Hi, I'd like you to design a carousel autosampler for the combustion unit on our isotope analyser. Labs weigh samples into tin capsules, up to 6 mm across and 12 mm long, and somebody has to stand there and drop them in. I want 66 loaded at once and dropped one at a time, so a run can go overnight. Nitrogen from the room ruins the result, so each capsule needs a helium flush first, and the reactor must never be open to the room, even if the power fails halfway through a drop. Ready for the next sample within 5 s is fine. The operator should be able to see the samples and turn them round by hand.

It sits on the analyser's flat steel deck, over an 18 mm quartz tube (14 mm bore) that ends 15.5 mm above the deck. The cabinet below has air at 3.45 bar, two spare 24 V spring-return 5/2 valves, some 24 V power, and helium at 1.5 bar with up to 300 mL/min to spare for flushing. Lines come up through the deck beside it. Tubing apart, keep it within 280 mm wide, 300 deep and 170 high. The quartz tube gets changed often, so one person must be able to take the sampler off by hand with the samples still in it. Keep it under 4.5 kg. People lean on things: 100 N on the rim or anything that sticks out shouldn't do damage.

We'll build 60 a year and I'd like the works cost near £1,500. We're a normal instrument shop with lathes, mills, a welding bench and an assembly room. Sheet work, castings, mouldings, printing, grinding, heat treatment, springs and plating all come from subcontractors nearby.

---

## What the capsules and the deck fix

A 6 mm capsule gets a 7.5 mm well. Sixty-six wells on a 190 mm circle stand 9.0 mm apart, which leaves 1.5 mm of metal between them and 0.5 mm between their 8.5 mm chamfered mouths. The carousel comes out at 205 mm across. It is 12 mm thick, so a 12 mm capsule standing on the fixed tray 0.15 mm below stays just under the cover.

Load cases:
- Lean on the rim: 100 N down. The small gap closes and the tray takes it.
- Shove on the knob: 100 N at 150 mm over the deck, or 15 N m at the deck.
- Drop: one step of 360/66 = 5.45°, then one lock stroke out and back.

## Choosing the drive and the lock

| Question | Option | Worked at the brief's limits | Result |
|---|---|---|---|
| Turning the carousel | Direct stepper | 5.45° is no multiple of 1.8°; the nearest full step can be 0.9° off, or 1.5 mm at the wells. Needs gearing, a driver and a home switch | Loses, also on cost |
| | Air cylinder, pawl and 66-tooth ratchet | One tooth per well, one valve | Chosen |
| Keeping room air out | Two gates with a chamber between | Two cylinders plus the carousel's need three valves; there are two | Loses |
| | Piston that carries the capsule sideways | One cylinder, one valve | Chosen |
| Direction of the lock | Radial | 95 + 143 + 102 = 340 mm wide | Over 280 |
| | Tangent, under the rim | 264 mm deep | Chosen |

## A piston that seals at every position

The capsule falls through a chute into an 8.8 mm passage across a 20 mm piston. The piston slides 25 mm and the capsule drops through the outlet. Below the chute's 8.0 mm throat each opening is wider than the last: 8.4, 8.8, 9.4, 9.8, then 10 mm in the drop tube.

Three O-rings of 1.78 mm cord sit on 17 mm roots in the 20 mm bore: (1.78 − 1.5)/1.78 = 16% squeeze. The bore is relieved by 0.35 mm round each port, so no ring rubs on a port's edge. The plain land between the reliefs is 14.2 mm long and the two rings beside the passage are 13 mm apart. One enters the land 1.2 mm before the other leaves it. The third ring seals the outlet from the end cap.

I estimate 47 N to break the rings away, and 72 N with the thickest cord; this is to be tested. A 16 mm cylinder with a 6 mm rod returns with 0.345 × 173 = 60 N, less than the thickest cord needs. A 20 mm one with an 8 mm rod gives 0.345 × 264 = 91 N back and 108 N out.

The piston's tail floats 0.15 mm each way in a crosshead, so the cylinder's misalignment stays out of the seals. A bush in the yoke's slot keeps the passage upright and ends the stroke at both ends. The yoke's roof keeps fingers away from the crosshead.

Helium enters under the waiting capsule through a frit and three 1 mm holes. The passage holds 1.2 mL, so 300 mL/min changes it about four times a second.

## Stepping exactly one well

A sprung arm holds a 9 mm ball bearing between two ratchet tips. It centres the wheel and holds it while the pawl returns. At 8.5 N the bearing presses one tip with 9.8 N on a 26.5 mm lever, which is 0.26 N m. With about 0.02 N m of drag, a step needs 0.28 N m, or 6 N at the teeth.

A 10 mm cylinder pushes with 0.345 × 78.5 = 27 N, or 1.3 N m at 49 mm. A 6 mm one gives 9.8 N, which leaves little for its own friction. The pawl travels 6.8 mm for a 4.76 mm pitch, so it drops in behind the next tooth. An adjustable screw ends the stroke, and a fixed pin behind the pawl then keeps it in the teeth so the wheel can't run on.

The carousel turns on a 90 mm needle thrust bearing and a 10 mm spindle in two plain bushes. A shim sets the gap under the wells to 0.1 to 0.15 mm.

## One nut ties it down

A knurled M30×1 nut pulls the drop tube onto an O-ring round the quartz and is the only tie to the deck. A stay rests over two pilot pins, and two pillars end in levelling feet, run down after the nut is tight. Bolting every support down would bend the tray by whatever the heights are out.

The tray floor is 4 mm, thickened to 8 mm within 130 mm diameter, where most of the drive hangs. A rim lean gives 100 × 37.5 = 3,750 N mm at the step; if 60 mm of floor shares it, 23 MPa. A knob shove puts 9.6 N m on the drop tube's 14.4 mm neck, or 43 MPa.

## Materials and processes at 60 a year

A mould at £4,000, say, would add £67 to each sampler in the first year, so nothing made for it is moulded or cast. Carousel and tray weigh about 1.0 kg in aluminium; stainless would add 2 kg and break the mass limit.

| Pieces | Material | Process and what it asks |
|---|---|---|
| Carousel, tray, knob, drive plate, bearing housing, ratchet hub, pillars | Aluminium 6061-T6, anodised | Turned, then drilled; round outlines |
| Lock block, yoke, nose plate, index frame, detent holder | Aluminium 6061-T6, anodised | Milled; radiused pockets |
| Guide sleeve, spindle, chute, crosshead, drop tube, coupling nut, seal washer, rod button, roller pin | Stainless 303 | Turned; sleeve bore ground right through |
| Reactor head | Stainless 304 | Turned, TIG welded to the deck plate |
| Deck plate, gib | Stainless 304 | Laser cut, countersunk; flat |
| Stay | Steel DC01, powder coated | Laser cut, one bend |
| Ratchet, pawl | Stainless 420, 50 HRC | Cut soft, hardened, bores ground |
| Pawl carrier, detent arm | Brass C360 | Milled |
| Lock piston | Phosphor bronze | Turned; runs against stainless |
| End cap | Acetal | Turned |
| Cover | Acrylic | Laser cut |
| Two springs | Stainless 304 wire | Coiled |

Bought: both cylinders, throttles, fittings, needle valve, non-return valve, helium coupling, frit, bearings, bushes, O-rings, screws and dowels.

## Air and helium lines

Nothing electric sits on the sampler. Two 4 mm tubes feed the lock cylinder. Two 1/8 inch tubes reach the lock block, whose 3 mm cross-ways pass the air under the sleeve to the index cylinder. A 1/16 inch steel tube brings helium to a tee, which feeds the outlet and, through a non-return valve, the needle valve.

All four air tubes push in. The helium line parts at a coupling on the deck that is worked by hand and closes both its ends. Compression nuts would need a spanner at every change of the quartz tube. The steel tube lifts off with the sampler.

While the helium supply is off, a plain flush line would join the outlet to the inlet and let room air into the reactor. The non-return valve's spring closes it against that flow. It opens at 0.07 bar, which leaves the needle valve 1.5 − 0.07 = 1.43 bar.

## Building and servicing it

1. Weld head and pilot pins to the deck plate; screw it to the deck.
2. Ring the sleeve, push it into the block, key it with the chute, fit cap, fittings and drop tube.
3. Build cylinder, piston, crosshead, yoke and stay on the bench; slide in and bolt up.
4. Hang bearing housing, index unit, detent and pillars from the tray; add spindle and ratchet; screw the tray to the block.
5. Set it on the reactor, tighten the nut, run the feet down and lock them. Lower the carousel onto its dowel.

With the sampler off the deck, so that the stay is clear of its pins, two yoke bolts release the whole lock drive, piston included, for new rings.

## Check against the brief

The questions on turning by hand and on missed steps must be settled with the buyer before the model that follows is released; neither the shutter nor the sensor they name is in the model.

- **66 capsules, 6 × 12 mm:** met if a run starts with a lock stroke, because the capsule loaded over the inlet falls in at once.
- **Helium flush:** the rate through the non-return valve and the remaining nitrogen are to be tested.
- **Reactor never open:** met by the ring spacing at every position and, while the helium supply is off, by the non-return valve in the flush line; leakage of the rings and the valve to be tested. On a power cut the valves draw both cylinders back.
- **5 s:** met by the strokes alone at the set speeds: 2 × 6.8/13 + 2 × 25/25 = 3.0 s. With the flush it isn't shown: 2.0 s are left to hold the capsule in helium, and the nitrogen test must say whether that is enough.
- **See and turn by hand:** missed in part. The smoked cover is clear, and turning takes about 12 N at the knob, one way only. But a full well that passes the inlet drops its capsule, so a loaded carousel can't be turned freely. Question to the buyer: is turning it empty enough, or is it worth a hand-worked shutter over the chute, one more moving piece that has still to be worked out?
- **Cabinet supplies and quartz tube:** met; two valves, and an 18.6 mm bore round the tube.
- **Size:** met, 244 × 264 × 151 mm against 280 × 300 × 170, without the tubes and their unions and coupling in the deck.
- **Under 4.5 kg:** met on an estimate of about 3.4 kg to lift off, or about 0.5 kg more with the deck plate and reactor head that stay behind; to be weighed.
- **Off by hand, loaded:** met; the nut, the four push-in air tubes and the helium coupling need no tool. The helium coupling's leakage is to be tested. The feet stay locked as first set, since the drop tube's end lands on the same steel seat each time; that both touch the plate again is to be checked.
- **100 N anywhere:** to be tested. Stay and feet only push, so a shove towards the lock falls mostly on the coupling and the 2 mm deck plate. Bending in that plate round the reactor head, and in the air fittings that stick out past the rim, has to be worked out before release.
- **£1,500:** not costed; bought parts, subcontract work and shop hours have to be priced before release. Served by the cabinet's own valves, standard cylinders, laser-cut flat parts and no tooling.

Still open: no sensor confirms a step, so a missed one goes unseen and puts every later result against the wrong sample. Question to the buyer: can the analyser stop the run at a missing peak, or must a sensor be added? Ring friction at the thickest cord leaves only 19 N in hand on the return, and the cylinder's own friction comes off that; if it sticks on test, the ring squeeze must come down or the cylinder go up a size. One trade-off I accept: the cover only rests, so flush gas escapes under it.

design.py (build123d, millimetres) builds the pieces and their assembly, and ends with product, the parts list, where each made piece names the folder of its shop programs. Its other words: bodies: what moves as one, the first standing still; joins: how the copies of a body hold; joints: a tree, each at 0 in the pose drawn; stops: copies that meet at the end of a range; followers: pushed along until they touch; springs: their two ends; cables: drawn only; order: each copy with the way it comes from, and how far; show: about six seconds of the product at work; stands: false if it is held, hung or bolted down; mounted: what a wall, door or bench holds; prop: only held or worked on; hosted: borne by the machine named in part_of; pushed: stays until it is moved on; part_of: the larger machine; yearly: how many are made in a year; spec: the ratings, loads, sizes and flows of such a product; drives: what moves each axis; tools: tool points with their payload. Part 1 of 3:

FILE: design.py
"""Pneumatic 66-place carousel autosampler with a helium-swept slide lock.

The carousel turns about z; the lock lies along y at its left. One air cylinder steps the carousel by pawl and ratchet,
and a capsule falls from its well into the piston's passage; the other slides the passage over the drop tube.
Only the knurled nut ties the sampler down: with it undone, the sampler lifts off the reactor with its stay and pillars.
The analyser's deck, at DECK_Z, and the cabinet under it are left out.
"""
from math import atan2, cos, degrees, hypot, radians, sin, sqrt, tan

from build123d import *


# ---- fits and threads
SLIP = 0.04  # off the shaft, for running and locating fits
LEAD = 0.5  # lead-in chamfer
PITCH = {3: 0.5, 4: 0.7, 5: 0.8, 6: 1, 8: 1.25}
CLEAR = {3: 3.4, 4: 4.5, 5: 5.5}
SUNK = 2.24  # head of an ISO 10642 screw, in diameters
FINE = 1  # pitch of the fine threads
DOWEL_D, DOWEL_SLIP_D, PRESS = 3, 3.03, 0.02  # a pressed dowel's hole is reamed PRESS under
DECK_Z = 5  # the tips of the deck screws are at z = 0

# ---- carousel, knob and cover
WELLS, WELL_R, WELL_D, WELL_MOUTH = 66, 95, 7.5, 8.5
STEP = 360 / WELLS
CAROUSEL_D, CAROUSEL_H, CAROUSEL_EDGE = 205, 12, 2
SKIRT_D, SKIRT_H = 201, 2.1  # runs inside the tray's lip
BAND_IN, BAND_OUT, BAND_DEPTH = 158, 176, 0.6
DISC_D, DISC_H = 115, 14.5
RECESS_D, RECESS_Z = 78, 10
HOLLOW_D = 172
DRIVE_R, DRIVE_ANGLE, DRIVE_PIN_D, DRIVE_HOLE_D = 52, -40, 6, 6.1
KNOB_FOOT_D, KNOB_FOOT_H, KNOB_D, KNOB_H, KNOB_TOP_D, KNOB_BORE = 49, 15.5, 47, 32, 42, 8
KNOB_NECK_D, KNOB_NECK_Z, KNOB_NECK_R = 38, 20.5, 2
KNURL_FROM, KNURL_TO, KNURL_TEETH, KNURL_DEPTH = 25, 30.5, 100, 0.3
KNOB_SPIGOT_D, KNOB_SPIGOT_H, KNOB_SCREW_R = 20, 4.3, 18
COVER_D, COVER_BORE, COVER_T = 204, 116, 3

# ---- tray and spindle
TRAY_Z, FLOOR_T, LIP_H, LIP_BORE, TRAY_FOOT_D, TRAY_TAPER_H = DECK_Z + 105, 4, 1.9, 202, 202, 3
BOSS_D, BOSS_H = 130, 4  # stiffens the tray and carries all that hangs under it
WELL_GAP, SHIM_BORE, SHIM_T = 0.15, 70, 0.3  # the shim is picked from 0.1 to 0.5, in steps of 0.05, for a gap of 0.1 to 0.15
THRUST_D, THRUST_BORE, CAGE_T, RACE_T = 90, 65, 3, 1  # needle cage AXK 6590 between two washers AS 6590
THRUST_SEAT_D, THRUST_SEAT_H, RACE_SEAT_H = 90.2, 3.8, 0.8  # in the tray and in the drive plate
DRIVE_PLATE_D, DRIVE_PLATE_T, DRIVE_WINDOW_D, DRIVE_WINDOW_R = 116, 4, 14, 23  # the windows reach the housing's screws
SPINDLE_D, SPINDLE_L, SPINDLE_FLANGE_D, SPINDLE_FLANGE_T, SPINDLE_NOSE_L = 10, 46.5, 26, 5, 22
SPINDLE_SCREW_R, SPINDLE_FLAT, SPINDLE_FLAT_L = 9, 4.2, 6
CLIP_D, CLIP_T, CLIP_GROOVE_W = 8, 1, 1.1  # DIN 6799
HOUSING_D, HOUSING_H, HOUSING_FLANGE_D, HOUSING_FLANGE_T, HOUSING_SCREW_R = 20, 19, 55, 7, 23
HOUSING_SPIGOT_D, HOUSING_SPIGOT_H = 34, 3
BUSH_D, BUSH_L, BUSH_FLANGE_D, BUSH_FLANGE_T = 12, 9, 18, 1
BOSS_Z, FLOOR_Z = TRAY_Z - BOSS_H, TRAY_Z + FLOOR_T
THRUST_Z = FLOOR_Z - THRUST_SEAT_H
CAGE_Z = THRUST_Z + SHIM_T + RACE_T
DRIVE_Z = CAGE_Z + CAGE_T + RACE_T
CAROUSEL_Z = FLOOR_Z + WELL_GAP
HOLLOW_H = DRIVE_Z + DRIVE_PLATE_T - CAROUSEL_Z

# ---- ratchet and index slide
RATCHET_R, RATCHET_T, RATCHET_Z, RATCHET_WINDOW_D, RATCHET_WINDOW_R = 50, 3, DECK_Z + 76, 20, 32
ROOT_AT, ROOT_R, TIP_R = 48.6, 0.8, 0.3  # the tips have no land on which the roller could stand
HUB_D, HUB_T, HUB_BOSS_D, HUB_BOSS_H, HUB_SCREW_R = 44, 6, 22, 8, 17  # the ratchet hangs under the flange and is set from below
HUB_CUP_D, HUB_CUP_Z = 22, 4.5  # clears the bearing housing with any shim
INDEX_X, INDEX_Y, INDEX_Z, INDEX_STROKE = -51, 29.5, DECK_Z + 88.5, 6.8  # pawl pivot and cylinder axis
FRAME_W, FRAME_H, FRAME_FRONT, FRAME_BACK, FRAME_ROOF = 26, 18, -33, 26, 7
CHANNEL_W, CHANNEL_FRONT, CHANNEL_R = 16, -23, 3
FRAME_SCREWS, FRAME_DOWELS = [(0, -17), (0, 2)], [(-9, -19), (10, 11)]
GIB_T, GIB_GAP, GIB_SCREWS = 2, 0.5, [(8, -27.5), (-8, 21), (8, 21)]  # the gib is the channel's floor
CARRIER_FRONT, CARRIER_BACK, CARRIER_R, CARRIER_PLAY = -12, 16, 3.2, 0.1
KEEL_W, KEEL_FRONT, LEG_FRONT, LEG_H = 12, -6, 6, 6  # the keel passes through the gib; its leg also stops the pawl's lift
BUTTON_D, BUTTON_L, BUTTON_LIP, BUTTON_FLOAT, BUTTON_PLAY = 6.6, 6, 4.5, 0.4, 0.2  # the rod's button floats in the carrier's T-slot
SLOT_HEAD_W, SLOT_R = 10.4, 1.8
PIVOT_D, PAWL_T, PAWL_BORE = 4, 5.8, 4.03
NOSE_X, NOSE_Y, NOSE_R, BEAK_IN, BEAK_FRONT = 1.2, -23.8, 1, 47, 72  # the nose is blunter than the roots
PAWL_IN, PAWL_OUT, PAWL_HEEL, PAWL_THROAT = 4.2, -7.5, 5, -2
CATCH_X, CATCH_Y, CATCH_D, CATCH_L = -7, -27.5, 4, 16  # the fixed pin that keeps the pawl in the teeth, so that the wheel can't overrun
RAMP_ANGLE, RAMP_GAP = 28, 0.2  # the pawl's ramp passes the pin this close while its nose rides back over a seated tooth
SPRING_X, SPRING_POCKET_D, HEEL_POCKET, LEG_POCKET = -3.5, 3.2, 1, 7.5
PAWL_SPRING = dict(wire=0.4, outer=3, active_coils=10, free_length=12.5, fitted_length=LEG_FRONT + LEG_POCKET - PAWL_HEEL + HEEL_POCKET)
INDEX_NOSE_D, INDEX_NOSE_L, INDEX_NUT_H, INDEX_BODY, INDEX_L, INDEX_PORTS = 8, 12, 4, 14, 40, (7, 33)
INDEX_ROD_D, INDEX_TRAVEL, INDEX_FLOOR, INDEX_PISTON_T = 4, 10, -27.5, 5  # the slide's stops leave the cylinder 1.6 spare at each end
RATCHET_MID = RATCHET_Z + RATCHET_T / 2
CARRIER_Z, GIB_Z = RATCHET_MID + LEG_H / 2, BOSS_Z - FRAME_H
INDEX_SHOULDER = FRAME_BACK + INDEX_NUT_H + 0.5  # half a turn each way aims the ports

# ---- detent: a ball bearing on a sprung arm sits between two tips; 8.5 N give 260 N mm there, against about 20 of drag
ROLLER_D, ROLLER_W, ROLLER_BORE, ROLLER_PIN_L = 9, 4, 4, 10  # 684
ROLLER_BOSS_D, ROLLER_BOSS_H, ROLLER_HEAD_H = 5.4, 0.4, 1  # the pin's head and the arm's boss touch the inner ring only
ARM_X, ARM_L, ARM_W, ARM_POCKET_D, ARM_POCKET = 54, 16, 9, 4.4, 1
ARM_Z = RATCHET_MID + ROLLER_W / 2 + ROLLER_BOSS_H + PAWL_T / 2
HOLDER_IN, HOLDER_LEG, HOLDER_OUT, HOLDER_FRONT, HOLDER_BACK, HOLDER_H, HOLDER_BORE = 48, 60, 78, -21, 6, 23, 5
HOLDER_SCREWS, HOLDER_DOWELS = [(53.5, 1), (53.5, -9)], [(60.5, 1), (60.5, -14)]
DETENT_SPRING = dict(wire=0.6, outer=4.2, active_coils=12, free_length=17.2, fitted_length=13)
HOLDER_STEP = ARM_Z + LEG_H / 2 - BOSS_Z

# ---- lock: the inlet lies under the second well behind the -x axis
LOCK_X, INLET_Y = -WELL_R * cos(radians(2 * STEP)), WELL_R * sin(radians(2 * STEP))
LOCK_Z, STROKE = DECK_Z + 88, 25
OUTLET_Y = INLET_Y - STROKE
BLOCK_W, BLOCK_FRONT, BLOCK_BACK, BLOCK_Z = 54, -22, 31, DECK_Z + 54
BLOCK_TOP, BLOCK_BOTTOM = TRAY_Z - LOCK_Z, BLOCK_Z - LOCK_Z
TOP_HOLE, TOP_HOLE_D, AIR_YS, AIR_Z = (-20.5, 4.5), 6, (8, 26), -28
TOP_HOLE_DEPTH, CROSSWAY_D = 12, 3
CARRIER_PORT_Z, CARRIER_WAY_D, PURGE_Y, PURGE_D, FRIT_D, FRIT_T = -21, 3, sum(AIR_YS) / 2, 5, 6, 6
GAS_THREAD, GAS_STUB_L, GAS_TAP_DEPTH, GAS_CORE_DEPTH, GAS_SEAL_D, GAS_SEAL_H = 8, 7, 8.5, 10, 11.8, 1.15  # M8x1 ports with a face seal
TRAY_SCREW_X, TRAY_SCREW_YS = 19, (-15, -2, 11, 24)
INLET_D, PASSAGE_D, OUTLET_D, DROP_D = 8.4, 8.8, 9.4, 9.8  # each wider than the one above
CHUTE_D, CHUTE_H, CHUTE_SPIGOT_D, CHUTE_TOP, CHUTE_THROAT = 13, 5.5, 10.5, 8.6, 8
CHUTE_GROOVE_D, CHUTE_GROOVE_Z, CHUTE_GROOVE_W, CHUTE_SEAT_D = 11.4, 2.8, 1.3, 13.2  # its foot stands in the sleeve and keys it
SLEEVE_D, SLEEVE_L, SLEEVE_THREAD_L, SLEEVE_RELIEF_D = 24, 74, 9, 22.5
SLEEVE_FLANGE_D, SLEEVE_FLANGE_T, DIFFUSER_D, DIFFUSER_PITCH = 30, 3, 1, 1.8
LANDS = [(27, 21, 2.5), (26, 43, 25), (25, 52.5, 47)]  # diameter, end, ring groove; stepped, so that no ring touches a port on its way in
LAND_GROOVE_DEPTH, LAND_GROOVE_W, LAND_GAP, LAND_RAMP = 1.2, 2, 0.5, 30  # 20% squeeze on a 1.5 cord
UNDERCUT, UNDERCUT_RAMP = 0.35, 20  # round the bore at each port: the piston's rings, 0.26 proud, pass clear of the port's edge
PISTON_D, PISTON_FRONT, TAIL_D, TAIL_L = 20, 36, 12, 10
RINGS, RING_GROOVE_D, RING_GROOVE_W = (-6.5, 6.5, 32), 17, 2.3  # ahead of the passage; 3% stretch, 15% squeeze
CAP_D, CAP_BARREL, CAP_L, CAP_TIP_D, CAP_VENT = 28, 25, 39, 12, 2
CAP_BORE, CAP_THREAD_FROM, CAP_DEPTH = 24.2, 11, 24
YOKE_W, YOKE_TOP, YOKE_BOTTOM, YOKE_BACK = 34, 5, -26, 80
WAY_D, ROOF_D, ROOF_BACK, ROOF_BLEND, SEAT_PLAY = 21, 25, 68, 5.5, 0.1  # the roof keeps fingers out of the crosshead's way
CROSSHEAD_D, CROSSHEAD_Y, CROSSHEAD_L, CROSSHEAD_PLAY, CROSSHEAD_BORE = 19.4, 36, 34, 0.2, 12.3
CROSS_PIN_Y, CROSS_HOLE_D, ROD_SCREW_Y, ROD_MOUTH_D, ROD_MOUTH_L = 5, 3.3, 20, 8.5, 2  # the piston floats on the pin as far as its tail does in the socket
GUIDE_Y, GUIDE_Z, GUIDE_D, GUIDE_L, GUIDE_PLAY = 29.5, -8.7, 8, 6, 0.1  # a bush in the yoke's slot keeps the passage upright and ends the stroke
YOKE_BOLTS, YOKE_DOWELS, BLOCK_DOWELS = [(-10, -19), (10, -19)], [(-14, -12), (14, -12)], [(-14, -13)]
NOSE_PLATE_W, NOSE_PLATE_T, NOSE_PLATE_TOP, NOSE_PLATE_R = 40, 6, 18, 4
NOSE_D, NOSE_PITCH, NOSE_L, ROD_D, ROD_FREE, ROD_THREAD_L = 22, 1.5, 20, 8, 24, 20  # ISO 6432, 20 bore: BE, BF, KK, WF and AM
NOSE_ROOM_D, NOSE_NUT_FLATS, NOSE_NUT_H, NOSE_GAP = 23, 27, 6, 1  # half a turn each way aims the ports, and the nut locks them
STAY_W, STAY_T, STAY_TOP, STAY_CORNER, STAY_EYE_D, STAY_EYES = 46, 2, 4, 3, 4, [(-19, 0), (19, 0)]
STAY_FOOT, STAY_BEND_R, STAY_STUDS, STUD_D, STUD_L = 20, 2, [(-13, -12), (13, -12)], 4, 12  # the foot only rests, on two pilot pins
CYLINDER_D, BARREL_D, FRONT_CAP_L, BARREL_L, REAR_CAP_L, CYLINDER_TAIL_L = 30, 27.5, 21, 17, 15, 11
CYLINDER_PORTS, PORT_BOSS_D, PORT_REACH, CYLINDER_ROLL, BANJO_SWIVELS = (6.6, 46), 13, 25, 8, (38, 80)
CYLINDER_BORE, CYLINDER_TRAVEL, CYLINDER_PISTON_T, ROD_FLATS, ROD_FLATS_L = 20, 30, 7, 7, 4  # the yoke's stops leave it 2.5 spare at each end
G18_D, G18_PITCH = 9.73, 0.907  # G1/8
NOSE_PLATE_Y = YOKE_BACK + STAY_T + NOSE_PLATE_T
CYLINDER_Y = NOSE_PLATE_Y + NOSE_NUT_H + NOSE_GAP

# ---- reactor coupling, for an 18 mm quartz tube
REACTOR_D, REACTOR_WALL, REACTOR_TOP = 18, 2, 4.5  # it ends under the head's rim, so the head guides the drop tube before that comes near it
REACTOR_BORE, MOUTH_D, MOUTH_DEPTH, PILOT_D, PILOT_Z, COUPLING_THREAD = 18.6, 19, 6, 26, 7, 30
HEAD_D, HEAD_FLANGE_T, HEAD_H, HEAD_NECK_D, HEAD_NECK_TO, HEAD_SPIGOT_D = 35, 3.5, 14, 28.4, 6.5, 24
GLAND_D, GLAND_ANGLE, WASHER_T = 23.8, 30, 2  # the nut draws this cone over the ring, to 15% squeeze; undone, it lets the ring go
NUT_D, NUT_H, NUT_LIP, NUT_EYE, NUT_KNURL, NUT_TEETH = 36, 11, 2.5, 24.3, (1, 9), 76
TUBE_D, TUBE_BORE, TUBE_FLATS, TUBE_FLATS_L, TUBE_FLATS_Z = 24, 10, 22, 14, 25
COLLAR_D, COLLAR_T, TUBE_THREAD, TUBE_THREAD_L, TUBE_NECK_D = 28, 2.5, 16, 8, 14.4
TUBE_SEAL_D, TUBE_SEAL_H = 20.2, 1.2

# ---- deck
PLATE_LEFT, PLATE_RIGHT, PLATE_FRONT, PLATE_T, PLATE_CORNER, PLATE_MARGIN, PLATE_SINK = -141, 35, -54, 2, 3, 5.5, 7.4
PLATE_BACK, TONGUE_RIGHT, TONGUE_W = 94, 53, 84  # the pillars' feet rest on the tongue
PILLAR_D, PILLAR_L, PILLAR_R, PILLAR_ANGLE, PILLAR_FLATS, PILLAR_FLATS_L = 12, 90, 57.5, 37, 10, 7  # opposite the lock
FOOT_HEAD_H, FOOT_NUT_H = 3.5, 2.5  # the feet are run down to the plate and locked once the coupling is tight
PORT_ROW_X, PORT_ROW_Y, PORT_ROW_PITCH, HELIUM_PORT, UNION_H, HELIUM_COUPLING_H = -175.5, 96.5, 27, (183, 11), 17, 40
GASKET_D, GASKET_T = 8, 0.5  # under each M5 air fitting
PLATE_Z = DECK_Z + PLATE_T
TUBE_Z = PLATE_Z + PILOT_Z + WASHER_T
PILLAR_Z = BOSS_Z - PILLAR_L


def polar(r, angle):
    return r * cos(radians(angle)), r * sin(radians(angle))


def ring(r, count, start=0):
    """Evenly spaced places on a circle."""
    return [polar(r, start + k * 360 / count) for k in range(count)]


WELL_PLACES = ring(WELL_R, WELLS)
DRIVE_PLACE = polar(DRIVE_R, DRIVE_ANGLE)
KNOB_SCREWS, SPINDLE_SCREWS = ring(KNOB_SCREW_R, 3), ring(SPINDLE_SCREW_R, 3)
HOUSING_SCREWS, HUB_SCREWS = ring(HOUSING_SCREW_R, 3), ring(HUB_SCREW_R, 3, 60)
DRIVE_WINDOWS, RATCHET_WINDOWS = ring(DRIVE_WINDOW_R, 6, 30), ring(RATCHET_WINDOW_R, 6, 30)
PILLARS = [polar(PILLAR_R, side * PILLAR_ANGLE) for side in (-1, 1)]
BLOCK_SCREWS = [(LOCK_X + TRAY_SCREW_X, y) for y in TRAY_SCREW_YS]
HANGER_SCREWS = [(INDEX_X + x, INDEX_Y + y) for x, y in FRAME_SCREWS] + HOLDER_SCREWS
INDEX_DOWELS = [(INDEX_X + x, INDEX_Y + y) for x, y in FRAME_DOWELS] + HOLDER_DOWELS
DECK_SCREWS = [(x, y) for y in (PLATE_FRONT + PLATE_MARGIN, PLATE_BACK - PLATE_MARGIN)
               for x in (PLATE_LEFT + PLATE_MARGIN, (PLATE_LEFT + PLATE_RIGHT) / 2, PLATE_RIGHT - PLATE_MARGIN)]
FOOT_STUDS = [(LOCK_X + x, YOKE_BACK + y) for x, y in STAY_STUDS]
DECK_PORTS = [(PORT_ROW_X, PORT_ROW_Y + k * PORT_ROW_PITCH) for k in range(4)]


# ---- one tooth gap on the +x axis: down a tooth's back, round the root, up the next tooth's face
def spun(point, angle):
    return Vector(point).rotate(Axis.Z, angle)


def crossings(centre, radius, point, way):
    """Where the line through point meets a circle, the nearer along way first."""
    along = (centre - point).dot(way)
    half = sqrt(radius**2 - (centre - point).length ** 2 + along**2)
    return point + way * (along - half), point + way * (along + half)


ROOT, TIP = Vector(ROOT_AT, 0), Vector(sqrt((RATCHET_R - TIP_R) ** 2 - (ROOT_R + TIP_R) ** 2), ROOT_R + TIP_R)
FACE_FOOT, FACE_TIP, LAST_TIP = Vector(ROOT_AT, ROOT_R), Vector(TIP.X, ROOT_R), spun(TIP, -STEP)
BACK_L = sqrt((ROOT - LAST_TIP).length ** 2 - (ROOT_R + TIP_R) ** 2)
BACK_WAY = spun((ROOT - LAST_TIP).normalized(), degrees(atan2(ROOT_R + TIP_R, BACK_L)))
BACK_NORMAL = spun(BACK_WAY, -90)
BACK_TIP = LAST_TIP + BACK_NORMAL * TIP_R
BACK_FOOT = BACK_TIP + BACK_WAY * BACK_L
# The roller seats midway between two tips; that sets the wheel's rest, and the pawl leans on a back.
ROLLER_SEAT = crossings(TIP, ROLLER_D / 2 + TIP_R, Vector(), (TIP + LAST_TIP).normalized())[1]
RATCHET_REST = -degrees(atan2(ROLLER_SEAT.Y, ROLLER_SEAT.X))
RATCHET_HOLES = [tuple(spun(p, -RATCHET_REST))[:2] for p in HUB_SCREWS]
ARM_REST = degrees(atan2(ARM_X - ROLLER_SEAT.length, ARM_L))
DETENT_SPRING_X = ROLLER_SEAT.length + ARM_W / 2 - ARM_POCKET


def pawl_angle(travel, gap):
    """The pawl's angle with its slide so far out and its nose on the back of that gap, counted from the -x axis."""
    turn = 180 + RATCHET_REST + gap * STEP
    pivot = spun((INDEX_X, INDEX_Y - travel), -turn)
    nose = crossings(pivot, hypot(NOSE_X, NOSE_Y), BACK_TIP + BACK_NORMAL * NOSE_R, BACK_WAY)[1]
    return Vector(NOSE_X, NOSE_Y).get_signed_angle(spun(nose - pivot, turn), Vector(0, 0, 1))


PAWL_REST, PAWL_HOME = pawl_angle(0, -1), pawl_angle(INDEX_STROKE, 0)

# ---- turned contours, as (diameter, z), each from its lowest z to its highest
FIT = 2 * LEAD
CAROUSEL_OUT = [(SKIRT_D, 0), (SKIRT_D, SKIRT_H), (CAROUSEL_D, SKIRT_H), (CAROUSEL_D, CAROUSEL_H - CAROUSEL_EDGE),
                (CAROUSEL_D - 2 * CAROUSEL_EDGE, CAROUSEL_H), (DISC_D, CAROUSEL_H), (DISC_D, DISC_H - LEAD), (DISC_D - FIT, DISC_H)]
CAROUSEL_IN = [(HOLLOW_D, 0), (HOLLOW_D, HOLLOW_H), (KNOB_SPIGOT_D, HOLLOW_H), (KNOB_SPIGOT_D, RECESS_Z - LEAD),
               (KNOB_SPIGOT_D + FIT, RECESS_Z), (RECESS_D, RECESS_Z), (RECESS_D, DISC_H)]
KNOB_OUT = [(KNOB_SPIGOT_D - SLIP - FIT, -KNOB_SPIGOT_H), (KNOB_SPIGOT_D - SLIP, LEAD - KNOB_SPIGOT_H), (KNOB_SPIGOT_D - SLIP, 0),
            (KNOB_FOOT_D, 0), (KNOB_FOOT_D, KNOB_FOOT_H), (KNOB_NECK_D, KNOB_NECK_Z), (KNOB_D, KNURL_FROM), (KNOB_D, KNURL_TO), (KNOB_TOP_D, KNOB_H)]
KNOB_IN = [(KNOB_BORE + 2 * FIT, -KNOB_SPIGOT_H), (KNOB_BORE, FIT - KNOB_SPIGOT_H), (KNOB_BORE, KNOB_H - 0.3), (KNOB_BORE + 0.6, KNOB_H)]
TRAY_OUT = [(BOSS_D - FIT, -BOSS_H), (BOSS_D, LEAD - BOSS_H), (BOSS_D, 0), (TRAY_FOOT_D, 0), (CAROUSEL_D, TRAY_TAPER_H),
            (CAROUSEL_D, FLOOR_T + LIP_H - 0.3), (CAROUSEL_D - 0.6, FLOOR_T + LIP_H)]
TRAY_IN = [(HOUSING_SPIGOT_D + FIT, -BOSS_H), (HOUSING_SPIGOT_D, LEAD - BOSS_H), (HOUSING_SPIGOT_D, FLOOR_T - THRUST_SEAT_H),
           (THRUST_SEAT_D, FLOOR_T - THRUST_SEAT_H), (THRUST_SEAT_D, FLOOR_T - 0.3), (THRUST_SEAT_D + 0.6, FLOOR_T),
           (LIP_BORE, FLOOR_T), (LIP_BORE, FLOOR_T + LIP_H - 0.3), (LIP_BORE + 0.6, FLOOR_T + LIP_H)]
DRIVE_PLATE_OUT = [(DRIVE_PLATE_D - FIT, -RACE_SEAT_H), (DRIVE_PLATE_D, LEAD - RACE_SEAT_H), (DRIVE_PLATE_D, DRIVE_PLATE_T - LEAD), (DRIVE_PLATE_D - FIT, DRIVE_PLATE_T)]
DRIVE_PLATE_IN = [(THRUST_SEAT_D + 0.6, -RACE_SEAT_H), (THRUST_SEAT_D, 0.3 - RACE_SEAT_H), (THRUST_SEAT_D, 0),
                  (KNOB_BORE + FIT, 0), (KNOB_BORE, LEAD), (KNOB_BORE, DRIVE_PLATE_T)]
SPINDLE_OUT = [(SPINDLE_D - SLIP - FIT, -SPINDLE_L), (SPINDLE_D - SLIP, LEAD - SPINDLE_L), (SPINDLE_D - SLIP, -SPINDLE_FLANGE_T),
               (SPINDLE_FLANGE_D, -SPINDLE_FLANGE_T), (SPINDLE_FLANGE_D, 0), (KNOB_BORE - SLIP, 0),
               (KNOB_BORE - SLIP, SPINDLE_NOSE_L - FIT), (KNOB_BORE - SLIP - 2 * FIT, SPINDLE_NOSE_L)]
CLIP_GROOVE_Z, SPINDLE_FLAT_Z = RATCHET_Z - HUB_BOSS_H - DRIVE_Z - CLIP_GROOVE_W, RATCHET_Z - HUB_BOSS_H / 2 - DRIVE_Z
HOUSING_OUT = [(HOUSING_D - FIT, -HOUSING_H), (HOUSING_D, LEAD - HOUSING_H), (HOUSING_D, -HOUSING_FLANGE_T), (HOUSING_FLANGE_D - FIT, -HOUSING_FLANGE_T),
               (HOUSING_FLANGE_D, LEAD - HOUSING_FLANGE_T), (HOUSING_FLANGE_D, 0), (HOUSING_SPIGOT_D - SLIP, 0),
               (HOUSING_SPIGOT_D - SLIP, HOUSING_SPIGOT_H - LEAD), (HOUSING_SPIGOT_D - SLIP - FIT, HOUSING_SPIGOT_H)]
HOUSING_IN = [(BUSH_D + FIT, -HOUSING_H), (BUSH_D, LEAD - HOUSING_H), (BUSH_D, HOUSING_SPIGOT_H - LEAD), (BUSH_D + FIT, HOUSING_SPIGOT_H)]
HUB_TOP = RATCHET_T + HUB_T
HUB_OUT = [(HUB_BOSS_D - SLIP - FIT, -HUB_BOSS_H), (HUB_BOSS_D - SLIP, LEAD - HUB_BOSS_H), (HUB_BOSS_D - SLIP, RATCHET_T),
           (HUB_D, RATCHET_T), (HUB_D, HUB_TOP - LEAD), (HUB_D - FIT, HUB_TOP)]
HUB_IN = [(SPINDLE_D, -HUB_BOSS_H), (SPINDLE_D, HUB_CUP_Z - LEAD), (SPINDLE_D + FIT, HUB_CUP_Z), (HUB_CUP_D, HUB_CUP_Z), (HUB_CUP_D, HUB_TOP)]
BUTTON_OUT = [(BUTTON_D - 0.4, 0), (BUTTON_D, 0.2), (BUTTON_D, BUTTON_L - 0.2), (BUTTON_D - 0.4, BUTTON_L)]
ROLLER_PIN_OUT = [(ROLLER_BOSS_D, -ROLLER_HEAD_H), (ROLLER_BOSS_D, 0), (ROLLER_BORE, 0), (ROLLER_BORE, ROLLER_PIN_L - LEAD), (ROLLER_BORE - 0.6, ROLLER_PIN_L)]
SLEEVE_OUT = [(SLEEVE_FLANGE_D - SLIP - FIT, -SLEEVE_FLANGE_T), (SLEEVE_FLANGE_D - SLIP, LEAD - SLEEVE_FLANGE_T), (SLEEVE_FLANGE_D - SLIP, 0), (LANDS[0][0] - SLIP, 0),
              *[corner for d, end, _ in LANDS for corner in ((d - SLIP, end - LEAD), (d - SLIP - FIT, end))][:-1],
              (SLEEVE_D, LANDS[-1][1]), (SLEEVE_D, SLEEVE_L - 0.7), (SLEEVE_D - 1.4, SLEEVE_L)]
SLEEVE_INLET, SLEEVE_OUTLET, UNDERCUT_RUN = BLOCK_BACK - INLET_Y, BLOCK_BACK - OUTLET_Y, UNDERCUT / tan(radians(UNDERCUT_RAMP))
UNDERCUTS = [[(PISTON_D, z - d / 2 - UNDERCUT_RUN), (PISTON_D + 2 * UNDERCUT, z - d / 2), (PISTON_D + 2 * UNDERCUT, z + d / 2), (PISTON_D, z + d / 2 + UNDERCUT_RUN)]
             for z, d in ((SLEEVE_INLET, INLET_D), (SLEEVE_OUTLET, OUTLET_D))]
SLEEVE_IN = [(PISTON_D + 1.2, -SLEEVE_FLANGE_T), (PISTON_D, 1.8 - SLEEVE_FLANGE_T), *UNDERCUTS[0], *UNDERCUTS[1], (PISTON_D, SLEEVE_L - 1.8), (PISTON_D + 1.2, SLEEVE_L)]
LAND_STARTS, LAND_RUN = [0, *[end + LAND_GAP for _, end, _ in LANDS[:-1]]], LEAD / tan(radians(LAND_RAMP))
BLOCK_IN = [*[corner for (d, _, _), z in zip(LANDS, LAND_STARTS) for corner in ((d + FIT, z), (d, z + LAND_RUN))], (LANDS[-1][0], BLOCK_BACK - BLOCK_FRONT)]
PISTON_BACK = INLET_Y - CROSSHEAD_Y + CROSSHEAD_PLAY
PISTON_OUT = [(TAIL_D - FIT, PISTON_BACK - TAIL_L), (TAIL_D, PISTON_BACK - TAIL_L + LEAD), (TAIL_D, PISTON_BACK), (PISTON_D - SLIP - FIT, PISTON_BACK),
              (PISTON_D - SLIP, PISTON_BACK + LEAD), (PISTON_D - SLIP, PISTON_FRONT - 1.5), (PISTON_D - SLIP - FIT, PISTON_FRONT)]
CROSS_HOLE_Z = INLET_Y - CROSSHEAD_Y - CROSS_PIN_Y
CROSSHEAD_OUT = [(CROSSHEAD_D - FIT, 0), (CROSSHEAD_D, LEAD), (CROSSHEAD_D, CROSSHEAD_L - LEAD), (CROSSHEAD_D - FIT, CROSSHEAD_L)]
CROSSHEAD_IN = [(CROSSHEAD_BORE + FIT, 0), (CROSSHEAD_BORE, LEAD), (CROSSHEAD_BORE, TAIL_L + LEAD), (ROD_D, TAIL_L + LEAD),
                (ROD_D, CROSSHEAD_L - ROD_MOUTH_L), (ROD_MOUTH_D, CROSSHEAD_L - ROD_MOUTH_L), (ROD_MOUTH_D, CROSSHEAD_L)]
CHUTE_BODY, CHUTE_L = CHUTE_H - 0.05, CHUTE_H + FLOOR_T - 0.1  # it neither holds the tray off the block nor stands above the floor
CHUTE_OUT = [(CHUTE_D - SLIP - 0.6, 0), (CHUTE_D - SLIP, 0.3), (CHUTE_D - SLIP, CHUTE_BODY), (CHUTE_SPIGOT_D - SLIP, CHUTE_BODY),
             (CHUTE_SPIGOT_D - SLIP, CHUTE_L - 0.3), (CHUTE_SPIGOT_D - SLIP - 0.6, CHUTE_L)]
CHUTE_IN = [(CHUTE_THROAT, 0), (CHUTE_TOP, CHUTE_L)]
CAP_OUT = [(CAP_D, 0), (CAP_D, CAP_BARREL), (CAP_TIP_D, CAP_L)]
CAP_IN = [(CAP_BORE + 0.6, 0), (CAP_BORE, 0.3), (CAP_BORE, CAP_THREAD_FROM), (SLEEVE_D, CAP_THREAD_FROM), (SLEEVE_D, CAP_DEPTH - 2.15),
          (CAP_BORE, CAP_DEPTH - 2.15), (CAP_BORE, CAP_DEPTH), (CAP_VENT, CAP_DEPTH), (CAP_VENT, CAP_L)]
HEAD_OUT = [(HEAD_SPIGOT_D - 0.2 - FIT, -PLATE_T), (HEAD_SPIGOT_D - 0.2, LEAD - PLATE_T), (HEAD_SPIGOT_D - 0.2, 0), (HEAD_D, 0), (HEAD_D, HEAD_FLANGE_T - 1),
            (HEAD_D - 2, HEAD_FLANGE_T), (COUPLING_THREAD, HEAD_FLANGE_T), (COUPLING_THREAD, HEAD_H - 0.7), (COUPLING_THREAD - 1.4, HEAD_H)]
HEAD_IN = [(REACTOR_BORE + FIT, -PLATE_T), (REACTOR_BORE, LEAD - PLATE_T), (REACTOR_BORE, PILOT_Z), (PILOT_D, PILOT_Z), (PILOT_D, HEAD_H - 0.3), (PILOT_D + 0.6, HEAD_H)]
WASHER_OUT, WASHER_IN = [(PILOT_D - 0.1, 0), (PILOT_D - 0.1, WASHER_T)], [(REACTOR_BORE, 0), (REACTOR_BORE, WASHER_T)]
NUT_OUT = [(NUT_D - 2, 0), (NUT_D, NUT_KNURL[0]), (NUT_D, NUT_KNURL[1]), (NUT_D - 4, NUT_H)]
NUT_IN = [(COUPLING_THREAD + 0.6, 0), (COUPLING_THREAD, 0.3), (COUPLING_THREAD, NUT_H - NUT_LIP - 2.65), (COUPLING_THREAD + 0.4, NUT_H - NUT_LIP - 2.65),
          (COUPLING_THREAD + 0.4, NUT_H - NUT_LIP), (NUT_EYE, NUT_H - NUT_LIP), (NUT_EYE, NUT_H)]
COLLAR_Z, TUBE_L = PLATE_Z + HEAD_H - TUBE_Z + 0.2, BLOCK_Z - TUBE_Z  # the tube's end seats on the washer, its collar stays free
TUBE_OUT = [(PILOT_D - 0.7, 0), (PILOT_D - 0.1, 0.3), (PILOT_D - 0.1, COLLAR_Z), (COLLAR_D, COLLAR_Z), (COLLAR_D, COLLAR_Z + COLLAR_T),
            (TUBE_D, COLLAR_Z + COLLAR_T), (TUBE_D, TUBE_L - LEAD), (TUBE_D - FIT, TUBE_L), (TUBE_THREAD, TUBE_L),
            (TUBE_THREAD, TUBE_L + TUBE_THREAD_L - 0.7), (TUBE_THREAD - 1.4, TUBE_L + TUBE_THREAD_L)]
TUBE_IN = [(GLAND_D, 0), (MOUTH_D, (GLAND_D - MOUTH_D) / 2 / tan(radians(GLAND_ANGLE))), (MOUTH_D, MOUTH_DEPTH), (TUBE_BORE, MOUTH_DEPTH),
           (TUBE_BORE, TUBE_L + TUBE_THREAD_L - 1.5), (TUBE_BORE + 3, TUBE_L + TUBE_THREAD_L)]
PILLAR_OUT = [(PILLAR_D - FIT, 0), (PILLAR_D, LEAD), (PILLAR_D, PILLAR_L - LEAD), (PILLAR_D - FIT, PILLAR_L)]
RELIEF_W = 2.15  # thread reliefs

# ---- tapped holes: (thread, thread's depth, drill's depth)
KNOB_TAP, PILLAR_TAP, HOLDER_TAP, TRAY_TAP, BOLT_TAP = (4, 9, 12), (5, 14, 17), (4, 7.5, 10), (4, 9.5, 12), (5, 10, 13)
PORT_TAP, PIVOT_TAP, GIB_TAP = (5, 7, 9), (3, 6, 7.5), (3, 7, 8.5)
FRAME_DOWEL_DEPTH, YOKE_DOWEL_DEPTH, BLOCK_DOWEL_DEPTH, CATCH_DEPTH = 5, 6.5, 9.5, 10
HUB_TAP_DEPTH, DETENT_TAP_DEPTH, TUBE_SOCKET_DEPTH = 8, 11, 10.5

UP, DOWN = Rot(0, 0, 0), Rot(180, 0, 0)
FORWARD, BACKWARD = Rot(90, 0, 0), Rot(-90, 0, 0)  # z to -y, z to +y
RIGHT, LEFT = Rot(0, 90, 0), Rot(0, -90, 0)
ON_BASE, UNDER = (Align.CENTER, Align.CENTER, Align.MIN), (Align.CENTER, Align.CENTER, Align.MAX)


# ---- sketches and features that the pieces share
def section(outside, inside=None, fillets=()):
    """Half section of a turned piece, between two contours or one and the axis."""
    inside = inside or [(0, outside[0][1]), (0, outside[-1][1])]
    points = list(dict.fromkeys((d / 2, z) for d, z in [*outside, *reversed(inside)]))
    with BuildSketch(Plane.XZ) as sketch:
        with BuildLine():
            Polyline(*points, close=True)
        make_face()
        for (d, z), radius in fillets:
            fillet(sketch.vertices().sort_by_distance((d / 2, z, 0))[0], radius)
    return sketch.sketch


def groove(root_d, outer_d, z, width):
    revolve(section([(outer_d + 1, z), (outer_d + 1, z + width)], [(root_d, z), (root_d, z + width)]), Axis.Z, mode=Mode.SUBTRACT)


def sink(places, *steps):
    """A hole at each place, given as (diameter, depth) steps along its -z."""
    with BuildPart() as cutter:
        revolve(section([(d, -depth) for d, depth in steps]), Axis.Z)
    add([place * cutter.part for place in places], mode=Mode.SUBTRACT)


def point(d):
    """Length of a 118 degree drill's point."""
    return d / 2 / tan(radians(59))


def drilled(places, d, depth, lead=0):
    sink(places, (d + 2 * lead, 0), (d, lead), (d, depth), (0, depth + point(d)))


def bored(places, d, depth, lead=0):
    sink(places, (d + 2 * lead, 0), (d, lead), (d, depth))


def tapped(places, d, depth, drill_depth, core=None):
    core = core or d - PITCH[d]
    sink(places, (d, 0), (d, depth), (core, depth), (core, drill_depth), (0, drill_depth + point(core)))


def countersunk(places, d, depth, head=None):
    head = head or SUNK * d
    sink(places, (head, 0), (CLEAR[d], (head - CLEAR[d]) / 2), (CLEAR[d], depth))


def on(points, z, way=UP):
    return [Pos(x, y, z) * way for x, y in points]


def across(points, y, way):
    return [Pos(x, y, z) * way for x, z in points]


def slab(width, y0, y1, z0, z1, mode=Mode.ADD):
    with Locations((0, (y0 + y1) / 2, (z0 + z1) / 2)):
        Box(width, y1 - y0, z1 - z0, mode=mode)


def hexagon(flats, z0, z1, mode=Mode.ADD):
    with BuildSketch(Plane.XY.offset(z0)) as sketch:
        RegularPolygon(flats / 2, 6, major_radius=False)
    extrude(sketch.sketch, z1 - z0, mode=mode)


def flats(span, z0, z1):
    """Two flats, square to x."""
    with Locations(*[(side * (span / 2 + 5), 0, z0) for side in (-1, 1)]):
        Box(10, 40, z1 - z0, align=ON_BASE, mode=Mode.SUBTRACT)


def knurl(d, z0, z1, teeth):
    """A diamond knurl: two sets of V-grooves that lean 30 degrees each way."""
    with BuildPart() as cutter:
        with BuildSketch():
            Polygon((-KNURL_DEPTH, 0), (KNURL_DEPTH, -2 * KNURL_DEPTH), (KNURL_DEPTH, 2 * KNURL_DEPTH), align=None)
        extrude(amount=z1 - z0, both=True)
    for lean in (-30, 30):
        add([Rot(0, 0, k * 360 / teeth) * Pos(d / 2, 0, (z0 + z1) / 2) * Rot(lean, 0, 0) * cutter.part for k in range(teeth)], mode=Mode.SUBTRACT)


# ---- carousel
def make_carousel():
    with BuildPart() as part:
        revolve(section(CAROUSEL_OUT, CAROUSEL_IN), Axis.Z)
        with BuildSketch(Plane.XY.offset(CAROUSEL_H)):  # the band that carries the well numbers
            Circle(BAND_OUT / 2)
            Circle(BAND_IN / 2, mode=Mode.SUBTRACT)
        extrude(amount=-BAND_DEPTH, mode=Mode.SUBTRACT)
        bored(on(WELL_PLACES, CAROUSEL_H), WELL_D, CAROUSEL_H, (WELL_MOUTH - WELL_D) / 2)
        bored(on([DRIVE_PLACE], DISC_H), DRIVE_HOLE_D, DISC_H, LEAD)
        bored(on([DRIVE_PLACE], HOLLOW_H, DOWN), DRIVE_HOLE_D, 1, LEAD)
        countersunk(on(KNOB_SCREWS, HOLLOW_H, DOWN), 4, RECESS_Z)
    return part.part


def make_knob():
    with BuildPart() as part:
        revolve(section(KNOB_OUT, KNOB_IN, [((KNOB_NECK_D, KNOB_NECK_Z), KNOB_NECK_R)]), Axis.Z)
        tapped(on(KNOB_SCREWS, 0, DOWN), *KNOB_TAP)
        knurl(KNOB_D, KNURL_FROM, KNURL_TO, KNURL_TEETH)
    return part.part


def make_cover():
    with BuildPart() as part:
        with BuildSketch():
            Circle(COVER_D / 2)
            Circle(COVER_BORE / 2, mode=Mode.SUBTRACT)
        extrude(amount=COVER_T)
    return part.part


def make_tray():
    with BuildPart() as part:
        revolve(section(TRAY_OUT, TRAY_IN), Axis.Z)
        bored(on([(LOCK_X, INLET_Y)], FLOOR_T), CHUTE_SPIGOT_D, FLOOR_T)
        bored(on(INDEX_DOWELS, FLOOR_T), DOWEL_SLIP_D, FLOOR_T + BOSS_H)
        countersunk(on(BLOCK_SCREWS + HANGER_SCREWS, FLOOR_T), 4, FLOOR_T + BOSS_H)
        countersunk(on(HOUSING_SCREWS, FLOOR_T - THRUST_SEAT_H), 4, FLOOR_T + BOSS_H)
        countersunk(on(PILLARS, FLOOR_T), 5, FLOOR_T + BOSS_H)
    return part.part


def make_drive_plate():
    with BuildPart() as part:
        revolve(section(DRIVE_PLATE_OUT, DRIVE_PLATE_IN), Axis.Z)
        bored(on(DRIVE_WINDOWS, DRIVE_PLATE_T), DRIVE_WINDOW_D, DRIVE_PLATE_T)
        bored(on([DRIVE_PLACE], DRIVE_PLATE_T), DRIVE_PIN_D - PRESS, DRIVE_PLATE_T + RACE_SEAT_H, 0.3)
        countersunk(on(SPINDLE_SCREWS, DRIVE_PLATE_T), 3, DRIVE_PLATE_T)
    return part.part


def make_spindle():
    with BuildPart() as part:
        revolve(section(SPINDLE_OUT), Axis.Z)
        groove(CLIP_D, SPINDLE_D, CLIP_GROOVE_Z, CLIP_GROOVE_W)
        with Locations((SPINDLE_FLAT, 0, SPINDLE_FLAT_Z)):
            Box(SPINDLE_D, SPINDLE_D, SPINDLE_FLAT_L, align=(Align.MIN, Align.CENTER, Align.CENTER), mode=Mode.SUBTRACT)
        bored(on(SPINDLE_SCREWS, 0), 3, SPINDLE_FLANGE_T)  # M3
    return part.part


def make_bearing_housing():
    with BuildPart() as part:
        revolve(section(HOUSING_OUT, HOUSING_IN), Axis.Z)
        bored(on(HOUSING_SCREWS, 0), 4, HOUSING_FLANGE_T)  # M4
    return part.part


# ---- index drive
def ratchet_outline():
    with BuildSketch() as sketch:
        with BuildLine():
            for k in range(WELLS):
                a, b, c, d = (spun(p, k * STEP) for p in (BACK_TIP, BACK_FOOT, FACE_FOOT, FACE_TIP))
                Line(a, b)
                RadiusArc(b, c, ROOT_R)
                Line(c, d)
                TangentArc(d, spun(a, STEP), tangent=d - c)
        make_face()
    return sketch.sketch


def make_ratchet():
    with BuildPart() as part:
        extrude(ratchet_outline(), RATCHET_T, dir=(0, 0, 1))
        bored(on([(0, 0)], RATCHET_T), HUB_BOSS_D, RATCHET_T)
        bored(on(RATCHET_WINDOWS, RATCHET_T), RATCHET_WINDOW_D, RATCHET_T)
        bored(on(RATCHET_HOLES, RATCHET_T), CLEAR[5], RATCHET_T)  # wide for M4: 2.5 degrees each way to centre a well over the inlet
    return part.part


def make_ratchet_hub():
    with BuildPart() as part:
        revolve(section(HUB_OUT, HUB_IN), Axis.Z)
        bored(on(HUB_SCREWS, HUB_TOP), 4, HUB_T)  # M4
        bored([Pos(HUB_BOSS_D / 2, 0, -HUB_BOSS_H / 2) * RIGHT], 4, HUB_TAP_DEPTH)  # M4 set screw
    return part.part


def channel_outline():
    with BuildSketch() as sketch:
        with Locations((0, (CHANNEL_FRONT + CARRIER_BACK) / 2)):
            RectangleRounded(CHANNEL_W, CARRIER_BACK - CHANNEL_FRONT, CHANNEL_R)
    return sketch.sketch


def make_index_frame():
    with BuildPart() as part:
        slab(FRAME_W, FRAME_FRONT, FRAME_BACK, -FRAME_H, 0)
        extrude(Pos(0, 0, -FRAME_H) * channel_outline(), FRAME_H - FRAME_ROOF, mode=Mode.SUBTRACT)
        bored(across([(0, INDEX_Z - BOSS_Z)], FRAME_BACK, BACKWARD), INDEX_NOSE_D, FRAME_BACK - CARRIER_BACK + 2.5)  # M8x1
        bored(across([(0, INDEX_Z - BOSS_Z)], FRAME_FRONT, FORWARD), 4, CHANNEL_FRONT - FRAME_FRONT + 1)  # M4 stop screw
        bored(on(FRAME_SCREWS, 0), 4, FRAME_ROOF)  # M4
        drilled(on(FRAME_DOWELS, 0), DOWEL_D - PRESS, FRAME_DOWEL_DEPTH, 0.3)
        tapped(on(GIB_SCREWS, -FRAME_H, DOWN), *GIB_TAP)
        drilled(on([(CATCH_X, CATCH_Y)], -FRAME_H, DOWN), CATCH_D - PRESS, CATCH_DEPTH, 0.3)
    return part.part


def gib_outline():
    """With a window for the carrier's keel."""
    front, back = KEEL_FRONT - INDEX_STROKE - GIB_GAP, CARRIER_BACK + GIB_GAP
    with BuildSketch() as sketch:
        with Locations((0, (FRAME_FRONT + FRAME_BACK) / 2)):
            RectangleRounded(FRAME_W, FRAME_BACK - FRAME_FRONT, 1)
        with Locations((0, (front + back) / 2)):
            RectangleRounded(KEEL_W + 2 * GIB_GAP, back - front, CHANNEL_R, mode=Mode.SUBTRACT)
    return sketch.sketch


def make_gib():
    with BuildPart() as part:
        extrude(gib_outline(), GIB_T)
        bored(on([(CATCH_X, CATCH_Y)], GIB_T), CLEAR[CATCH_D], GIB_T)
        countersunk(on(GIB_SCREWS, 0, DOWN), 3, GIB_T)
    return part.part


KEEL_H, CARRIER_H = GIB_Z + CARRIER_PLAY / 2 - CARRIER_Z, BOSS_Z - FRAME_ROOF - CARRIER_PLAY / 2 - CARRIER_Z
BUTTON_Y = CARRIER_BACK - BUTTON_LIP - BUTTON_PLAY / 2 - BUTTON_L / 2
SLOT_Z = INDEX_Z - CARRIER_Z - BUTTON_D / 2 - BUTTON_FLOAT


def carrier_outline(width=CHANNEL_W - CARRIER_PLAY, front=CARRIER_FRONT):
    with BuildSketch() as sketch:
        with Locations((0, (front + CARRIER_BACK) / 2)):
            RectangleRounded(width, CARRIER_BACK - front, CARRIER_R)
    return sketch.sketch


def button_slot():
    """The T-slot, open at the top and the back, by which the carrier is hooked on the rod's button."""
    with BuildSketch() as sketch:
        with Locations((0, BUTTON_Y)):
            RectangleRounded(SLOT_HEAD_W, BUTTON_L + BUTTON_PLAY, SLOT_R)
            Rectangle(INDEX_ROD_D + 2 * BUTTON_FLOAT, BUTTON_L + BUTTON_LIP, align=(Align.CENTER, Align.MIN))
    return sketch.sketch


def make_pawl_carrier():
    with BuildPart() as part:
        extrude(Pos(0, 0, KEEL_H) * carrier_outline(), CARRIER_H - KEEL_H)
        extrude(Pos(0, 0, -LEG_H) * carrier_outline(KEEL_W, KEEL_FRONT), LEG_H + KEEL_H)
        slab(CHANNEL_W, CARRIER_FRONT, LEG_FRONT, -LEG_H, 0, Mode.SUBTRACT)
        extrude(Pos(0, 0, SLOT_Z) * button_slot(), CARRIER_H, mode=Mode.SUBTRACT)
        tapped(on([(0, 0)], 0, DOWN), *PIVOT_TAP)
        bored(across([(SPRING_X, RATCHET_MID - CARRIER_Z)], LEG_FRONT, FORWARD), SPRING_POCKET_D, LEG_POCKET)
    return part.part


def make_rod_button():
    with BuildPart() as part:  # it passes through the frame's M8x1 hole, so it is fitted to the rod on the bench
        revolve(section(BUTTON_OUT), Axis.Z)
        Hole(INDEX_ROD_D / 2)  # M4
    return part.part


def pawl_outline():
    nose = Vector(NOSE_X, NOSE_Y)
    inner, front, ramp = (spun((0, 1), angle) for angle in (BEAK_IN, BEAK_FRONT, RAMP_ANGLE))
    lip_in, lip_front = nose + spun(inner, -90) * NOSE_R, nose + spun(front, 90) * NOSE_R
    on_ramp = spun((CATCH_X, CATCH_Y + INDEX_STROKE), -PAWL_HOME) + spun(ramp, -90) * (CATCH_D / 2 + RAMP_GAP)
    throat, shoulder = lip_in + inner * (PAWL_THROAT - lip_in.X) / inner.X, on_ramp + ramp * (PAWL_OUT - on_ramp.X) / ramp.X
    brow = lip_front + front * (on_ramp - lip_front).cross(ramp).Z / front.cross(ramp).Z
    corners = [throat, Vector(PAWL_IN, 0), Vector(PAWL_IN, PAWL_HEEL), Vector(PAWL_OUT, PAWL_HEEL), shoulder, brow]
    with BuildSketch() as sketch:
        with BuildLine():
            Polyline(lip_in, *corners, lip_front)
            TangentArc(lip_front, lip_in, tangent=-front)
        make_face()
        for corner, radius in zip(corners, (3, 6, 3, 1, 3, 3)):
            fillet(sketch.vertices().sort_by_distance(corner)[0], radius)
    return sketch.sketch


def make_pawl():
    with BuildPart() as part:
        extrude(pawl_outline(), PAWL_T / 2, both=True)
        bored(on([(0, 0)], PAWL_T / 2), PAWL_BORE, PAWL_T, 0.3)
        bored(across([(SPRING_X, 0)], PAWL_HEEL, BACKWARD), SPRING_POCKET_D, HEEL_POCKET)
    return part.part


def coil(spring):
    with BuildPart() as part:
        Cylinder(spring["outer"] / 2, spring["fitted_length"], align=ON_BASE)
        Hole(spring["outer"] / 2 - spring["wire"])
    return part.part


def make_pawl_spring():
    return coil(PAWL_SPRING)


def make_detent_spring():
    return coil(DETENT_SPRING)


def arm_outline():
    with BuildSketch() as sketch:
        with Locations((0, ARM_L / 2)):
            RectangleRounded(ARM_W, ARM_L + ARM_W, 1.5)
    return sketch.sketch


def make_detent_arm():
    with BuildPart() as part:
        extrude(arm_outline(), PAWL_T / 2, both=True)
        with Locations((0, ARM_L, -PAWL_T / 2)):
            Cylinder(ROLLER_BOSS_D / 2, ROLLER_BOSS_H, align=UNDER)
        bored(on([(0, 0)], -PAWL_T / 2, DOWN), PAWL_BORE, PAWL_T, 0.3)
        bored(on([(0, ARM_L)], -PAWL_T / 2 - ROLLER_BOSS_H, DOWN), ROLLER_BORE - PRESS, PAWL_T + ROLLER_BOSS_H, 0.2)
        bored([Pos(ARM_W / 2, ARM_L, 0) * RIGHT], ARM_POCKET_D, ARM_POCKET)
    return part.part


def make_roller_pin():
    with BuildPart() as part:
        revolve(section(ROLLER_PIN_OUT), Axis.Z)  # 4 k5
    return part.part

def make_detent_holder():
    with BuildPart() as part:
        with Locations((HOLDER_IN, HOLDER_FRONT, 0)):
            Box(HOLDER_OUT - HOLDER_IN, HOLDER_BACK - HOLDER_FRONT, HOLDER_H, align=(Align.MIN, Align.MIN, Align.MAX))
        with Locations((HOLDER_LEG, HOLDER_FRONT, HOLDER_STEP)):  # the arm swings in this step, and the leg stops it
            Box(HOLDER_LEG - HOLDER_IN, HOLDER_BACK - HOLDER_FRONT, HOLDER_H, align=(Align.MAX, Align.MIN, Align.MAX), mode=Mode.SUBTRACT)
        tapped(on(HOLDER_SCREWS, 0), *HOLDER_TAP)
        drilled(on(HOLDER_DOWELS, 0), DOWEL_D - PRESS, FRAME_DOWEL_DEPTH, 0.3)
        tapped(on([(ARM_X, -ARM_L)], HOLDER_STEP, DOWN), *PIVOT_TAP)
        tapped([Pos(HOLDER_OUT, 0, ARM_Z - BOSS_Z) * RIGHT], 6, DETENT_TAP_DEPTH, HOLDER_OUT - HOLDER_LEG, HOLDER_BORE)
    return part.part


# ---- lock
CARRIER_PORT, PURGE_PORT = Pos(BLOCK_W / 2, OUTLET_Y, CARRIER_PORT_Z) * RIGHT, Pos(0, PURGE_Y, BLOCK_BOTTOM) * DOWN
FRIT_DEPTH = GAS_STUB_L + FRIT_T + 0.1


def make_lock_block():
    side = BLOCK_W / 2
    with BuildPart() as part:
        slab(BLOCK_W, BLOCK_FRONT, BLOCK_BACK, BLOCK_BOTTOM, BLOCK_TOP)
        sink(across([(0, 0)], BLOCK_BACK, BACKWARD), *BLOCK_IN)
        tapped(across(YOKE_BOLTS, BLOCK_BACK, BACKWARD), *BOLT_TAP)
        drilled(across(BLOCK_DOWELS, BLOCK_BACK, BACKWARD), DOWEL_SLIP_D, BLOCK_DOWEL_DEPTH, 0.3)
        tapped(on([(TRAY_SCREW_X, y) for y in TRAY_SCREW_YS], BLOCK_TOP), *TRAY_TAP)
        drilled(on([TOP_HOLE], BLOCK_TOP), TOP_HOLE_D, TOP_HOLE_DEPTH)
        # capsule's way: the chute's seat above, outlet and the drop tube's socket below
        bored(on([(0, INLET_Y)], BLOCK_TOP), CHUTE_D, BLOCK_TOP, LEAD)
        sink(on([(0, OUTLET_Y)], BLOCK_BOTTOM, DOWN), (TUBE_SEAL_D, 0), (TUBE_SEAL_D, TUBE_SEAL_H), (TUBE_THREAD, TUBE_SEAL_H), (TUBE_THREAD, TUBE_THREAD_L + 1),
             (TUBE_THREAD - FINE, TUBE_THREAD_L + 1), (TUBE_THREAD - FINE, TUBE_SOCKET_DEPTH), (DROP_D, TUBE_SOCKET_DEPTH), (DROP_D, -BLOCK_BOTTOM))
        # helium: the carrier goes into the outlet; the purge rises through the frit, which drops out when the valve is unscrewed
        sink([CARRIER_PORT, PURGE_PORT], (GAS_SEAL_D, 0), (GAS_SEAL_D, GAS_SEAL_H), (GAS_THREAD, GAS_SEAL_H), (GAS_THREAD, GAS_TAP_DEPTH),
             (GAS_THREAD - FINE, GAS_TAP_DEPTH), (GAS_THREAD - FINE, GAS_CORE_DEPTH))
        bored([CARRIER_PORT], CARRIER_WAY_D, side)
        sink([PURGE_PORT], (FRIT_D + 0.1, 0), (FRIT_D + 0.1, FRIT_DEPTH), (PURGE_D, FRIT_DEPTH), (PURGE_D, -BLOCK_BOTTOM))
        # the block is the bulkhead for the index air: two straight ways under the sleeve, 3.5 or more from any helium
        tapped([Pos(x, y, AIR_Z) * way for y in AIR_YS for x, way in ((-side, LEFT), (side, RIGHT))], *PORT_TAP)
        bored([Pos(side, y, AIR_Z) * RIGHT for y in AIR_YS], CROSSWAY_D, BLOCK_W)
    return part.part


DIFFUSER_ZS = [BLOCK_BACK - PURGE_Y + k * DIFFUSER_PITCH for k in (-1, 0, 1)]
CHUTE_SEAT = BLOCK_TOP - CHUTE_H


def make_guide_sleeve():
    radius = LANDS[0][0] / 2
    with BuildPart() as part:
        revolve(section(SLEEVE_OUT, SLEEVE_IN), Axis.Z)  # M24x1 on its nose: the end cap draws the flange against the block
        groove(SLEEVE_RELIEF_D, SLEEVE_D, SLEEVE_L - SLEEVE_THREAD_L - RELIEF_W, RELIEF_W)
        for d, _, z in LANDS:
            groove(d - 2 * LAND_GROOVE_DEPTH, d, z, LAND_GROOVE_W)
        sink(across([(0, SLEEVE_INLET)], radius, BACKWARD), (CHUTE_SEAT_D, 0), (CHUTE_SEAT_D, radius - CHUTE_SEAT), (INLET_D, radius - CHUTE_SEAT), (INLET_D, radius))
        bored(across([(0, SLEEVE_OUTLET)], -radius, FORWARD), OUTLET_D, radius)
        bored(across([(0, z) for z in DIFFUSER_ZS], -radius, FORWARD), DIFFUSER_D, radius)
    return part.part


def make_lock_piston():
    with BuildPart() as part:
        revolve(section(PISTON_OUT), Axis.Z)  # bronze in the stainless sleeve, 20 H8/f7
        for z in RINGS:
            groove(RING_GROOVE_D, PISTON_D, z - RING_GROOVE_W / 2, RING_GROOVE_W)
        bored(across([(0, 0)], PISTON_D / 2, BACKWARD), PASSAGE_D, PISTON_D)
        bored(across([(0, CROSS_HOLE_Z)], TAIL_D / 2, BACKWARD), CROSS_HOLE_D, TAIL_D)
    return part.part


def make_chute():
    with BuildPart() as part:
        revolve(section(CHUTE_OUT, CHUTE_IN), Axis.Z)
        groove(CHUTE_GROOVE_D, CHUTE_D, CHUTE_GROOVE_Z, CHUTE_GROOVE_W)
    return part.part


def make_end_cap():
    with BuildPart() as part:
        revolve(section(CAP_OUT, CAP_IN), Axis.Z)  # M24x1 inside
    return part.part
